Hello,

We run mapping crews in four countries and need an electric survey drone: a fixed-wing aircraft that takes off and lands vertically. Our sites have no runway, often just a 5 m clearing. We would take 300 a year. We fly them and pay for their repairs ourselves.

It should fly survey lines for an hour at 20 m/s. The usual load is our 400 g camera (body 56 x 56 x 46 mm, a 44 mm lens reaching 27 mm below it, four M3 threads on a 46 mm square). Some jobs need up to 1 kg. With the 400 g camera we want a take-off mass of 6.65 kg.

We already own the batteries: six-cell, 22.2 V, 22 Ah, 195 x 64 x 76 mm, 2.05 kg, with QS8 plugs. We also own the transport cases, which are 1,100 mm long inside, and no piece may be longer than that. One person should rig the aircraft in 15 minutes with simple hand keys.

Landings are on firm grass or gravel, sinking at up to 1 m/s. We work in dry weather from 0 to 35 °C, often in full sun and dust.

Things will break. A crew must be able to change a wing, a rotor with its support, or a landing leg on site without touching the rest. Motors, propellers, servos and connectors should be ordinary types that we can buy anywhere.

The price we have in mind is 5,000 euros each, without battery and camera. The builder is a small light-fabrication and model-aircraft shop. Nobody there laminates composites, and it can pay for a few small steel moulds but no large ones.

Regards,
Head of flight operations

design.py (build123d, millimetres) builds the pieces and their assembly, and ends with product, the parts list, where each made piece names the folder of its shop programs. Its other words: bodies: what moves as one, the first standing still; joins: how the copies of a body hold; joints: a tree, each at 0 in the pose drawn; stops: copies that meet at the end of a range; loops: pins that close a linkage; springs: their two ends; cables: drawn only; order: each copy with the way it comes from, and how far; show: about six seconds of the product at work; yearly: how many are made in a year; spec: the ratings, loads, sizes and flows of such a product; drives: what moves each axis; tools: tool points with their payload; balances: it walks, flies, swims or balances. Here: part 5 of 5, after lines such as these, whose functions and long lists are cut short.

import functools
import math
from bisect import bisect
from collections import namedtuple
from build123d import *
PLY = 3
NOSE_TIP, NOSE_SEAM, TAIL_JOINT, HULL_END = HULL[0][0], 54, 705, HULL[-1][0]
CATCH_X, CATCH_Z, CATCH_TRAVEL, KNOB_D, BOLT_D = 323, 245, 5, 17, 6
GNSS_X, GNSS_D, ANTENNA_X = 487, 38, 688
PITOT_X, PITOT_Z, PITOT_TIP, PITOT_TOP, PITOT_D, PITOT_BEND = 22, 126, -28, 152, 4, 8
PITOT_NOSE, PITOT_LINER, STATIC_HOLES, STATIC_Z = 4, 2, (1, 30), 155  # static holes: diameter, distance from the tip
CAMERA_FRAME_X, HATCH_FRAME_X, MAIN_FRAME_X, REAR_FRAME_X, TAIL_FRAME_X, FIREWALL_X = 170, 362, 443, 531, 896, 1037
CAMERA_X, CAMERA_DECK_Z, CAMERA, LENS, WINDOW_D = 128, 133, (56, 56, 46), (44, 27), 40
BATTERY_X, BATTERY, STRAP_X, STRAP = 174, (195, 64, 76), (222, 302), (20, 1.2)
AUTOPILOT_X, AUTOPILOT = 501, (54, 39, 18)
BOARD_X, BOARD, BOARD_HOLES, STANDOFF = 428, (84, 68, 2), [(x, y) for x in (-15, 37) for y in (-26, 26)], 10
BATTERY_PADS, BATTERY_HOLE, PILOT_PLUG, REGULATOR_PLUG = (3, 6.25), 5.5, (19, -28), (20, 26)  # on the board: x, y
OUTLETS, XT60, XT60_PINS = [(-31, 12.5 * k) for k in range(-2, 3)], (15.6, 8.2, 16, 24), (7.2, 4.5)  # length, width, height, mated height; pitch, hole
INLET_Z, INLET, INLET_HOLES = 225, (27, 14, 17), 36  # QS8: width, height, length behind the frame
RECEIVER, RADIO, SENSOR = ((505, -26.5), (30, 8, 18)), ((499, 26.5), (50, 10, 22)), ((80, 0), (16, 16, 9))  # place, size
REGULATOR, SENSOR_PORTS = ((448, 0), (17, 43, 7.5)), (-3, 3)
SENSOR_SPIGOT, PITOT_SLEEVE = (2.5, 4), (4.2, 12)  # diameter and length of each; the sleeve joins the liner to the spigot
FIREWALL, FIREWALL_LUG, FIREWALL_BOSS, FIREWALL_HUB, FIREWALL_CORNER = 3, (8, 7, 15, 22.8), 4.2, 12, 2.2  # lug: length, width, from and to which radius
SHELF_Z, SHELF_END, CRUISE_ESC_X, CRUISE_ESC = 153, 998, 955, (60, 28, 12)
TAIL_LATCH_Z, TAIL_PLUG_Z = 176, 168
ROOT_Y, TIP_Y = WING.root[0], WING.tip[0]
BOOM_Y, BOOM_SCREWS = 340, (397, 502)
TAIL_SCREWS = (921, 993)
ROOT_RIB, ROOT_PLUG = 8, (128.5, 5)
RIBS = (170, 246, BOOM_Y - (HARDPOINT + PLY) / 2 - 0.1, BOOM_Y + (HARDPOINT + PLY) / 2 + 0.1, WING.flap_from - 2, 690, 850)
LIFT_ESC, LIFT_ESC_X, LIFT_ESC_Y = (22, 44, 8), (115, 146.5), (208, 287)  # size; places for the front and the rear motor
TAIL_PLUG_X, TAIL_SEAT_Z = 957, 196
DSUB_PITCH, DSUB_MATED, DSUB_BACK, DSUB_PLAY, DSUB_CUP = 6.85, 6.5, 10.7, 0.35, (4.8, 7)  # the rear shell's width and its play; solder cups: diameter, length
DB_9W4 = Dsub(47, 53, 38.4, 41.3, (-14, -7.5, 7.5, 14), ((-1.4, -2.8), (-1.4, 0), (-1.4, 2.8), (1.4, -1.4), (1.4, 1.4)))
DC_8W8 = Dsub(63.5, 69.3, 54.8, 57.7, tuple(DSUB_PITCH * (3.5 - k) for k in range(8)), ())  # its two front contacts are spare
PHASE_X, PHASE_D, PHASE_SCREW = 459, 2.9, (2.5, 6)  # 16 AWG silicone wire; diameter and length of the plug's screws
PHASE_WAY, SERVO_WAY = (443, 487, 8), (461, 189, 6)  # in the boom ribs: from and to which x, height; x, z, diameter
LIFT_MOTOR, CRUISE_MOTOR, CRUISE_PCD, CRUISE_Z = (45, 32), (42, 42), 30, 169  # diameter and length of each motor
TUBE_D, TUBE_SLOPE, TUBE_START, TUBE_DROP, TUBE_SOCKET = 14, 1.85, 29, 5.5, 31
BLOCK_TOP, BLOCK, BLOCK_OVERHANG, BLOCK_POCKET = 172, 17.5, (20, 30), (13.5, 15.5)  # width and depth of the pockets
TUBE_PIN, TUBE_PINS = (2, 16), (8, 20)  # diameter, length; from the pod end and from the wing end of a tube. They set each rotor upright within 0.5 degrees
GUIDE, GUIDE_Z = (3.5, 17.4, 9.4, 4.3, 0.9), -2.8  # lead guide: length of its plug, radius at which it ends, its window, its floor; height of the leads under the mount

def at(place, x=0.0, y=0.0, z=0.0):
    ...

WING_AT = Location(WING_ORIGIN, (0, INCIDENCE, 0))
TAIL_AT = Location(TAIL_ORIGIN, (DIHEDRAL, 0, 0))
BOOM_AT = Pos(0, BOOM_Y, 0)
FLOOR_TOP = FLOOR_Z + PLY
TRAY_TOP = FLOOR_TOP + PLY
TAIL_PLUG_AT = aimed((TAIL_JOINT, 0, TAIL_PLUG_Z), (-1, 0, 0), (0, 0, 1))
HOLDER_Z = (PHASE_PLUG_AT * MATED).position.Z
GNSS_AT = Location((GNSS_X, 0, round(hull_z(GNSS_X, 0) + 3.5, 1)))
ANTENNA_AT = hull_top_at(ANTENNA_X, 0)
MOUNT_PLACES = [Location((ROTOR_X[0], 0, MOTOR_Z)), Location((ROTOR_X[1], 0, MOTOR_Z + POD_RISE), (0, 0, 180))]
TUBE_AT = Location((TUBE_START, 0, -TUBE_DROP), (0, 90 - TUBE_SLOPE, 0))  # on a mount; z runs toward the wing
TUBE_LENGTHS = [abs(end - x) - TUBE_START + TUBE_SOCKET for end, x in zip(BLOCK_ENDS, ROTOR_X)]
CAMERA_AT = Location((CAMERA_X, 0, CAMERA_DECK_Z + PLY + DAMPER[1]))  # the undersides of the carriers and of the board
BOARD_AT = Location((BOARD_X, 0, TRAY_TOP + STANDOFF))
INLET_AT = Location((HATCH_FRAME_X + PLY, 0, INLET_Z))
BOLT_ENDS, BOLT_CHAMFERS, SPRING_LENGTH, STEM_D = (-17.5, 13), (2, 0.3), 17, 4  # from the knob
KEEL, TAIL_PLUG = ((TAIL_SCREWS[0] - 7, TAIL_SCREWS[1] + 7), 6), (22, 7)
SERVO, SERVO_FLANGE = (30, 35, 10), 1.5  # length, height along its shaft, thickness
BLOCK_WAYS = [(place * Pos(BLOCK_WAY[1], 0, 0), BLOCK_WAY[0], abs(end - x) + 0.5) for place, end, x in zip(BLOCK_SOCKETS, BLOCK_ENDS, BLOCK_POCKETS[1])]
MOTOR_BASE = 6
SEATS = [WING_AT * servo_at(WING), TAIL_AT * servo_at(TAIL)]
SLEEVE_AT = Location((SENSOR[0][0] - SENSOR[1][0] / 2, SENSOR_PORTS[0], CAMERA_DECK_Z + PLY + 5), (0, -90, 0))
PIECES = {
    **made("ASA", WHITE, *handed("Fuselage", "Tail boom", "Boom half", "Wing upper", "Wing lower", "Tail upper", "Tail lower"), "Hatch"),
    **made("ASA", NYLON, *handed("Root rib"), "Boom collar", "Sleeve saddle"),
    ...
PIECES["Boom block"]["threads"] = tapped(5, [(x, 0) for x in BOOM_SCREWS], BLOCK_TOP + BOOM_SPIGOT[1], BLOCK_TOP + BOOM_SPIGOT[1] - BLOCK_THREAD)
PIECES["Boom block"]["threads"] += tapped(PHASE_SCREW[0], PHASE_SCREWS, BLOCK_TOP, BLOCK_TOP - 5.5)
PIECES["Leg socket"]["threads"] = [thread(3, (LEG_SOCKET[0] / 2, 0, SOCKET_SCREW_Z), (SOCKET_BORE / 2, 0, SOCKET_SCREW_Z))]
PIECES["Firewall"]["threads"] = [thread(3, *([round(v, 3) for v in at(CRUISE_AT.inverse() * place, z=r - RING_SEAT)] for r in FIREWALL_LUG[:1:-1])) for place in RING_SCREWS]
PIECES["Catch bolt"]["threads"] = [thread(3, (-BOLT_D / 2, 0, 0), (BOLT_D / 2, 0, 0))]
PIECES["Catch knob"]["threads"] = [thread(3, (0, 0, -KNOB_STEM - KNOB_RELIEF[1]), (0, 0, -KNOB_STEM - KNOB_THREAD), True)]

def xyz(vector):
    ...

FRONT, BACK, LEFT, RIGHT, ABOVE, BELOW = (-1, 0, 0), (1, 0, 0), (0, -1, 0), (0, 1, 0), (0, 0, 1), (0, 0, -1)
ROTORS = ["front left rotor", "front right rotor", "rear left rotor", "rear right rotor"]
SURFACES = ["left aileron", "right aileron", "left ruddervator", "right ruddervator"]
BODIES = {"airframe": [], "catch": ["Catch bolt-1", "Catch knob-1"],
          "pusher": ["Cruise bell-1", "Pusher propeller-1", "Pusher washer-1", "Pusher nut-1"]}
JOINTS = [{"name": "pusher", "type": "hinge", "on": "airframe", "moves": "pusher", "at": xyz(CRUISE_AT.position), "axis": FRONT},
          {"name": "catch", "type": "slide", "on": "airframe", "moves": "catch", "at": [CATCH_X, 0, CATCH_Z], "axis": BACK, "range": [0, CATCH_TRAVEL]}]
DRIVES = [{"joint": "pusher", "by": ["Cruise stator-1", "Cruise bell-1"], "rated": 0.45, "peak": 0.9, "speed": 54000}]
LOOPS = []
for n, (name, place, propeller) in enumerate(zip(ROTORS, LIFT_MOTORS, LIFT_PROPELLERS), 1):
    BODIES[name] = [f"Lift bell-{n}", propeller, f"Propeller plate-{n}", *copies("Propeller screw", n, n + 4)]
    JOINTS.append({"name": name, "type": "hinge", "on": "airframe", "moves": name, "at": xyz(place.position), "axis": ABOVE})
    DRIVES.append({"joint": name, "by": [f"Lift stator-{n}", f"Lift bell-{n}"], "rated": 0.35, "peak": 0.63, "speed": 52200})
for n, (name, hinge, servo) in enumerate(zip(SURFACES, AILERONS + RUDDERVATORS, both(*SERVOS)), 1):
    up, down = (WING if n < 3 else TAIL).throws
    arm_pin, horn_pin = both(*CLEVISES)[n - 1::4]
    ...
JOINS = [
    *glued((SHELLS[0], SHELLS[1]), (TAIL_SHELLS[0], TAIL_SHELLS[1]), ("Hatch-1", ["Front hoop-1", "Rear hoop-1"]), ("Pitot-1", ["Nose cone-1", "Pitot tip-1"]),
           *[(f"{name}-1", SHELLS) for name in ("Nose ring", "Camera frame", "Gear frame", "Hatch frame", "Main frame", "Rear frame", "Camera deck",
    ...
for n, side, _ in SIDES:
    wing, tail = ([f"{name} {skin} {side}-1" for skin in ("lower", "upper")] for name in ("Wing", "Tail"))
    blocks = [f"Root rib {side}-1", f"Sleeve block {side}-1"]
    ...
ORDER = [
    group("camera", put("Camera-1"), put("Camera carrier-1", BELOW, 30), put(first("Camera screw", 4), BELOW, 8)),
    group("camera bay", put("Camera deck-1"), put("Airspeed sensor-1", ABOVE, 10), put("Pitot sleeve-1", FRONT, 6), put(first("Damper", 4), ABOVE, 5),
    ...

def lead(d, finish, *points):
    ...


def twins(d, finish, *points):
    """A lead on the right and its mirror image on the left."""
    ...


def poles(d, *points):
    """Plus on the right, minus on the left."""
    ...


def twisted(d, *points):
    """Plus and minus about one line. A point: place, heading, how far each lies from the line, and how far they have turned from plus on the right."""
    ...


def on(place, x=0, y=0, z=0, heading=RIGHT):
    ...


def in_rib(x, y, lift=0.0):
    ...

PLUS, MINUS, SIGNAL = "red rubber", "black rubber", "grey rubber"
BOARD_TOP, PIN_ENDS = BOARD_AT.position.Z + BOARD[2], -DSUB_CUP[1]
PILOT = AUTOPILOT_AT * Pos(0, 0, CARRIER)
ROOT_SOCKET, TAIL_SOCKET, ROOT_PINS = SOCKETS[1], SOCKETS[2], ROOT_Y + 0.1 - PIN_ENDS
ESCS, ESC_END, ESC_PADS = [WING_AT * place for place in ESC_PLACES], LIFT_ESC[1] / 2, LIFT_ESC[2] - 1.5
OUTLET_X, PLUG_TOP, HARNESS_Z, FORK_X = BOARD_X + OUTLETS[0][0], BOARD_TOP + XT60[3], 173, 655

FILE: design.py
# Supply rails
#   22.2 V, 50 A in hover, 180 A with all five motors at their peak torque: battery with its 200 A fuse, QS8-S plug (the isolator), inlet,
#     power board and its shunts, in twisted 8 AWG. From five XT60 outlets on the board: in 14 AWG pairs through the root plugs to the four
#     50 A lift controllers (32 A each), and in twisted 12 AWG through two contacts a pole of the tail plug to the 80 A cruise controller (49 A).
#     Each lift controller feeds its sensorless motor by three single 16 AWG phases, through three contacts of its boom's plug (the front three for the
#     front motor); these motors have no brake and no encoder. The cruise controller feeds the pusher by three of 14 AWG.
#   5 V, 3 A: the board's converter, behind a 3 A fuse, to the autopilot, which feeds GNSS receiver, receiver, radio, airspeed sensor and camera.
#   6 V, 10 A: the servo regulator, behind a 5 A fuse on the board, in 18 AWG to the autopilot's servo rail, and with the pulses through the plugs'
#     signal pins to the four servos (2 A each at stall).
#   Stop: the safety switch on the GNSS receiver and the radio's kill switch make the autopilot cut the pulses of all five controllers.
# Air: the liner leads from the pitot's tip into the sleeve on the sensor's total-pressure port, the hose from the room round it to the static port.
# Each D-sub socket is wired on the bench, and its leads go in through its window, XT60 plugs first; these are pushed home through the hatch.
# The inlet stays on the board's leads. The thin leads have 250 mm to spare, and are plugged into the autopilot while the tray stands under the hatch.
CABLES = [
    *poles(6.3, ((316, BATTERY_PADS[1], FLOOR_TOP + BATTERY[2]), ABOVE), on(INLET_AT, -PLY - 20, BATTERY_PADS[1], 0, BACK)),
    *twisted(6.3, (*on(INLET_AT, INLET[2], heading=BACK), BATTERY_PADS[1], 0), ((401, 0, 217), (1, 0, -1), 4, 30), ((409, 0, 197), BELOW, 3.2, 80),
             ((416, 0, 170), (0.5, 0, -1), 3.2, 130), ((BOARD_X + BATTERY_PADS[0], 0, BOARD_TOP), BELOW, BATTERY_PADS[1], 180)),
    *twisted(4, ((OUTLET_X, 0, PLUG_TOP), ABOVE, XT60_PINS[0] / 2, 270), ((418, -11, HARNESS_Z), BACK, 2, 360),
             *[((450 + 30 * k, -11 + 1.5 * k, 170 - k), BACK, 2, 450 + 90 * k) for k in range(7)], ((FORK_X, 0, 164), BACK, 2, 1080)),
    *[cable for k, pin in enumerate(DB_9W4.power[2:]) for cable in (
        *poles(3.4, ((FORK_X, 2, 164), BACK), ((at(TAIL_SOCKET, z=PIN_ENDS).X, pin, TAIL_PLUG_Z), BACK)),
        *poles(3.4, ((at(TAIL_PLUG_AT, z=PIN_ENDS).X, pin, TAIL_PLUG_Z), BACK), ((TAIL_FRAME_X, 6 + 4 * k, 165), BACK),
               ((CRUISE_ESC_X - CRUISE_ESC[0] / 2, 6 + 4 * k, 162), BACK)))],
    *[lead(d, finish, ((CRUISE_ESC_X + CRUISE_ESC[0] / 2, side * start, 162 + z / 4), BACK), ((FIREWALL_X - 14, side * 16.6, CRUISE_Z + z), BACK),
           ((FIREWALL_X + FIREWALL, side * 16.6, CRUISE_Z + z), BACK), ((FIREWALL_X + FIREWALL + MOTOR_BASE + 1.5, side * 14.4, CRUISE_Z + z), (1, -0.4 * side, 0)))
      for d, finish, side, start, z in ((3.4, MINUS, 1, 11, -7), (3.4, MINUS, 1, 6, 7), (3.4, MINUS, -1, 11, -7))],
    lead(3, SIGNAL, on(BOARD_AT, *PILOT_PLUG, BOARD[2], ABOVE), ((463, -23, 167), (1, 0.4, 0)), on(PILOT, -22, -15, AUTOPILOT[2], BELOW)),
    lead(2.5, PLUS, on(BOARD_AT, *REGULATOR_PLUG, BOARD[2], ABOVE), ((448, 34, 156), RIGHT), ((448, 40, 146), BELOW),
         ((REGULATOR[0][0], REGULATOR[1][1] / 2, TRAY_TOP + 4), LEFT)),
    lead(3, PLUS, ((REGULATOR[0][0], -REGULATOR[1][1] / 2, TRAY_TOP + 4), LEFT), ((456, -39, 143), (0.4, 0, 1)), ((476, -27, 167), (1, 0.6, 0)),
         on(PILOT, -10, -15, AUTOPILOT[2], BELOW)),
    lead(3, SIGNAL, on(PILOT, -10, 0, AUTOPILOT[2], ABOVE), ((GNSS_X, 0, 230), ABOVE), on(GNSS_AT, heading=ABOVE)),
    *[lead(2, SIGNAL, on(PILOT, 3, side * 14, AUTOPILOT[2], ABOVE), ((510, side * 20, 164), (1, side, 0)), ((516, y, 156), BELOW),
           ((516, y, TRAY_TOP + size[2]), BELOW))
      for side, ((_, y), size) in ((-1, RECEIVER), (1, RADIO))],
    lead(1.8, MINUS, ((521, RADIO[0][1], TRAY_TOP + RADIO[1][2]), ABOVE), ((REAR_FRAME_X + PLY, 20, 168), (1, -0.2, 0.4)),
         ((665, 0, 204), BACK), ((674, 0, 204), BACK), on(ANTENNA_AT, -6, heading=ABOVE)),
    lead(2.5, SIGNAL, on(PILOT, AUTOPILOT[0] / 2, 8, 12, BACK), ((620, 8, 172), BACK), on(TAIL_SOCKET, 0, 0, PIN_ENDS, ABOVE)),
    lead(1.5, SIGNAL, on(TAIL_PLUG_AT, -1.4, 0, PIN_ENDS, BELOW), ((TAIL_FRAME_X, 0, 165), BACK), ((CRUISE_ESC_X - CRUISE_ESC[0] / 2, 0, 162), BACK)),
    lead(2.5, SIGNAL, on(TAIL_PLUG_AT, 1.4, 0, PIN_ENDS, BELOW), ((TAIL_FRAME_X, 0, 175), BACK), ((TAIL_SCREWS[0] + 1, 0, 176), (1, 0, 0.1)),
         ((TAIL_PLUG_X - TAIL_PLUG[0] / 2, 0, TAIL_SEAT_Z - 10), BACK)),
    *twins(2, SIGNAL, ((TAIL_PLUG_X + 6, 1.6, TAIL_SEAT_Z + 7), ABOVE), ((TAIL_PLUG_X + 7, 9, 210.4), RIGHT), on(TAIL_AT, 76, 32, 0.5),
           on(SEATS[1], 6, -4 - SERVO[1], 5)),
    lead(3, SIGNAL, ((CAMERA_X, CAMERA[1] / 2, 160), RIGHT), ((CAMERA_X + 13, 39.5, 159), BACK), ((CAMERA_FRAME_X, 37, 156), BACK),
         ((HATCH_FRAME_X, 41, 174), BACK), ((MAIN_FRAME_X, 40, 164), BACK), ((470, 24, 166), (1, -1, 0)), on(PILOT, -22, 15, AUTOPILOT[2], BELOW)),
    lead(2, SIGNAL, ((SENSOR[0][0] + 3, -4, CAMERA_DECK_Z + PLY + SENSOR[1][2]), ABOVE), ((88, -21, 163), (0.5, -1, 0.3)), ((104, -31.5, 166), (1, -0.25, 0)),
         ((CAMERA_FRAME_X, -37, 156), BACK), ((HATCH_FRAME_X, -41, 174), BACK), ((MAIN_FRAME_X, -40, 164), BACK), ((476, -22, 164), (1, 1, 0)),
         on(PILOT, -16, -15, AUTOPILOT[2], BELOW)),
    lead(PITOT_LINER, "clear", ((PITOT_TIP, 0, PITOT_Z), BACK), ((PITOT_X - PITOT_BEND, 0, PITOT_Z), BACK), ((PITOT_X, 0, PITOT_Z + PITOT_BEND), ABOVE),
         ((PITOT_X, 0, STATIC_Z + 5), ABOVE), ((29, -1, 167), BACK), ((42, SENSOR_PORTS[0], 154), (0.4, 0, -1)), on(SLEEVE_AT, z=PITOT_SLEEVE[1] + 4, heading=BELOW),
         on(SLEEVE_AT, z=SENSOR_SPIGOT[1], heading=BELOW)),
    lead(4, "clear", ((PITOT_X + 9, 0, STATIC_Z), BACK), ((NOSE_SEAM, SENSOR_PORTS[1], 147), (1, 0, -0.65)),
         ((SENSOR[0][0] - 12, SENSOR_PORTS[1], CAMERA_DECK_Z + PLY + 5), BACK)),
    *twins(3, SIGNAL, on(PILOT, -4, 15, AUTOPILOT[2], ABOVE), ((480, 27, 186), (-1, 1, 0.2)), on(ROOT_SOCKET, 0, 0, PIN_ENDS, ABOVE)),
    *twins(2, SIGNAL, on(WING_AT, ROOT_PLUG[0], ROOT_PINS, ROOT_PLUG[1] + 1.4), in_rib(125, 102, 5), *[in_rib(120, y, 3.5) for y in RIBS[:2]],
           *[((SERVO_WAY[0], y, SERVO_WAY[1] + 0.7), RIGHT) for y in (RIBS[2] - 4, RIBS[3] + 4)], in_rib(138, RIBS[4]), in_rib(144, RIBS[5] - 2),
           on(SEATS[0], 6, -4 - SERVO[1], 5)),
]
for k, pin in enumerate(DB_9W4.power):
    x, colour, y = ROOT_PLUG[0] + pin, (PLUS, MINUS, MINUS, PLUS)[k], (30.5, 27, 21.5, 18)[k]
    CABLES += twins(3.4, colour, ((OUTLET_X + XT60_PINS[0] / 2 * (1 if colour == PLUS else -1), OUTLETS[-1 - k // 2][1], PLUG_TOP), ABOVE),
                    ((418, y, HARNESS_Z), BACK), ((MAIN_FRAME_X + PLY / 2 + 16 * (k // 2), y, HARNESS_Z), BACK),
                    on(WING_AT, x, ROOT_Y + 0.1 - DSUB_MATED - 2 + PIN_ENDS, ROOT_PLUG[1]))
    CABLES += twins(3.4, colour, on(WING_AT, x, ROOT_PINS, ROOT_PLUG[1]), *[in_rib(LIFT_ESC_X[k // 2] + (3.5 if k % 2 else -3), y, -3) for y in RIBS[:1 + k // 2]],
                    on(ESCS[k // 2], 4.5 if k % 2 else -4.5, -ESC_END, ESC_PADS, (0, 1, -0.3)))
BUNDLE = [(-1.7, 0), (0.9, -1.5), (0.9, 1.5)]  # three phases about one line: down, across
for k, (esc, mount, length, (bore, _, reach)) in enumerate(zip(ESCS, MOUNT_PLACES, TUBE_LENGTHS, BLOCK_WAYS)):
    in_tube, in_block, inward = BOOM_AT * mount * TUBE_AT, BOOM_AT * bore, (-1, 1)[k]
    CABLES += twins(1.5, SIGNAL, on(WING_AT, ROOT_PLUG[0] + (-2.8, 2.8)[k], ROOT_PINS, ROOT_PLUG[1] - 1.4), in_rib((124, 135)[k], 102, -5),
                    *[in_rib(LIFT_ESC_X[k], y, 2) for y in RIBS[:1 + k]], on(esc, 0, -ESC_END, ESC_PADS))
    for j, pin in enumerate(DC_8W8.power[2:][3 * k:3 * k + 3]):
        x, z = PHASE_X - pin, HOLDER_Z + DSUB_CUP[1] - 1.5
        CABLES += twins(PHASE_D, MINUS, on(esc, DSUB_PITCH * (j - 1), ESC_END, ESC_PADS, (0, 1, 0.3)), *[in_rib(LIFT_ESC_X[0] + 4.5 * (j - 1), RIBS[1], -3)] * (k == 0),
                        ((x, RIBS[2], z), RIGHT), ((x, BOOM_Y - DSUB_CUP[0] / 2, z), RIGHT))
        down, side = BUNDLE[::-inward][j]
        CABLES += twins(PHASE_D, MINUS, ((x, BOOM_Y, BLOCK_TOP + PIN_ENDS), (inward, 0, -0.6)), on(in_block, down, -side, 0.5 - reach, ABOVE),
                        on(in_block, down, -side, -TUBE_SOCKET, ABOVE), *[on(in_tube, down - 0.7, side, u, BELOW) for u in (length - TUBE_PINS[1], 50)],
                        *[on(BOOM_AT * mount, u, 2 * side, GUIDE_Z, FRONT) for u in (TUBE_START + TUBE_PINS[0], GUIDE[1] - 0.5)])

product = {
    "name": "VTOL fixed-wing survey drone", "yearly": 300, "balances": True,
    "pieces": PIECES, "bodies": BODIES, "joins": JOINS, "joints": JOINTS, "loops": LOOPS, "drives": DRIVES, "order": ORDER, "cables": CABLES,
    "stops": [{"joint": "catch", "at": end, "between": ["Catch knob-1", "Catch body-1"]} for end in (0, CATCH_TRAVEL)],
    "springs": [{"copy": "Catch spring-1", "from": ["catch", [CATCH_X + BOLT_ENDS[1], 0, CATCH_Z]],
                 "to": ["airframe", [CATCH_X + BOLT_ENDS[1] + SPRING_LENGTH, 0, CATCH_Z]]}],
    "tools": [{"on": "Camera carrier-1", "at": xyz(CAMERA_AT.position), "payload_kg": 1}],
    "spec": {"grams": 6650, "size": [None, 2180, None], "volts": 22.2,
             "loads": [{"on": "Motor mount-1", "newtons": 33, "way": ABOVE}, {"on": "Firewall-1", "newtons": 28, "way": FRONT}]},  # more than full thrust
    "show": [{"move": dict(zip(SURFACES, (28, -22, -28, -28))), "seconds": 0.7},
             {"move": dict(zip(SURFACES, (-22, 28, 20, 20))), "seconds": 0.9},
             {"move": dict.fromkeys(SURFACES, 0), "seconds": 0.5},
             {"move": dict(zip(ROTORS, (-1080, 1080, 1080, -1080))), "seconds": 1.5, "steady": True},
             {"move": {**dict(zip(ROTORS, (-1800, 1800, 1800, -1800))), "pusher": 720}, "seconds": 1.2, "steady": True},
             {"move": {"pusher": 2160, **dict(zip(SURFACES, (10, -10, -8, 8)))}, "seconds": 1.5, "steady": True}],
}
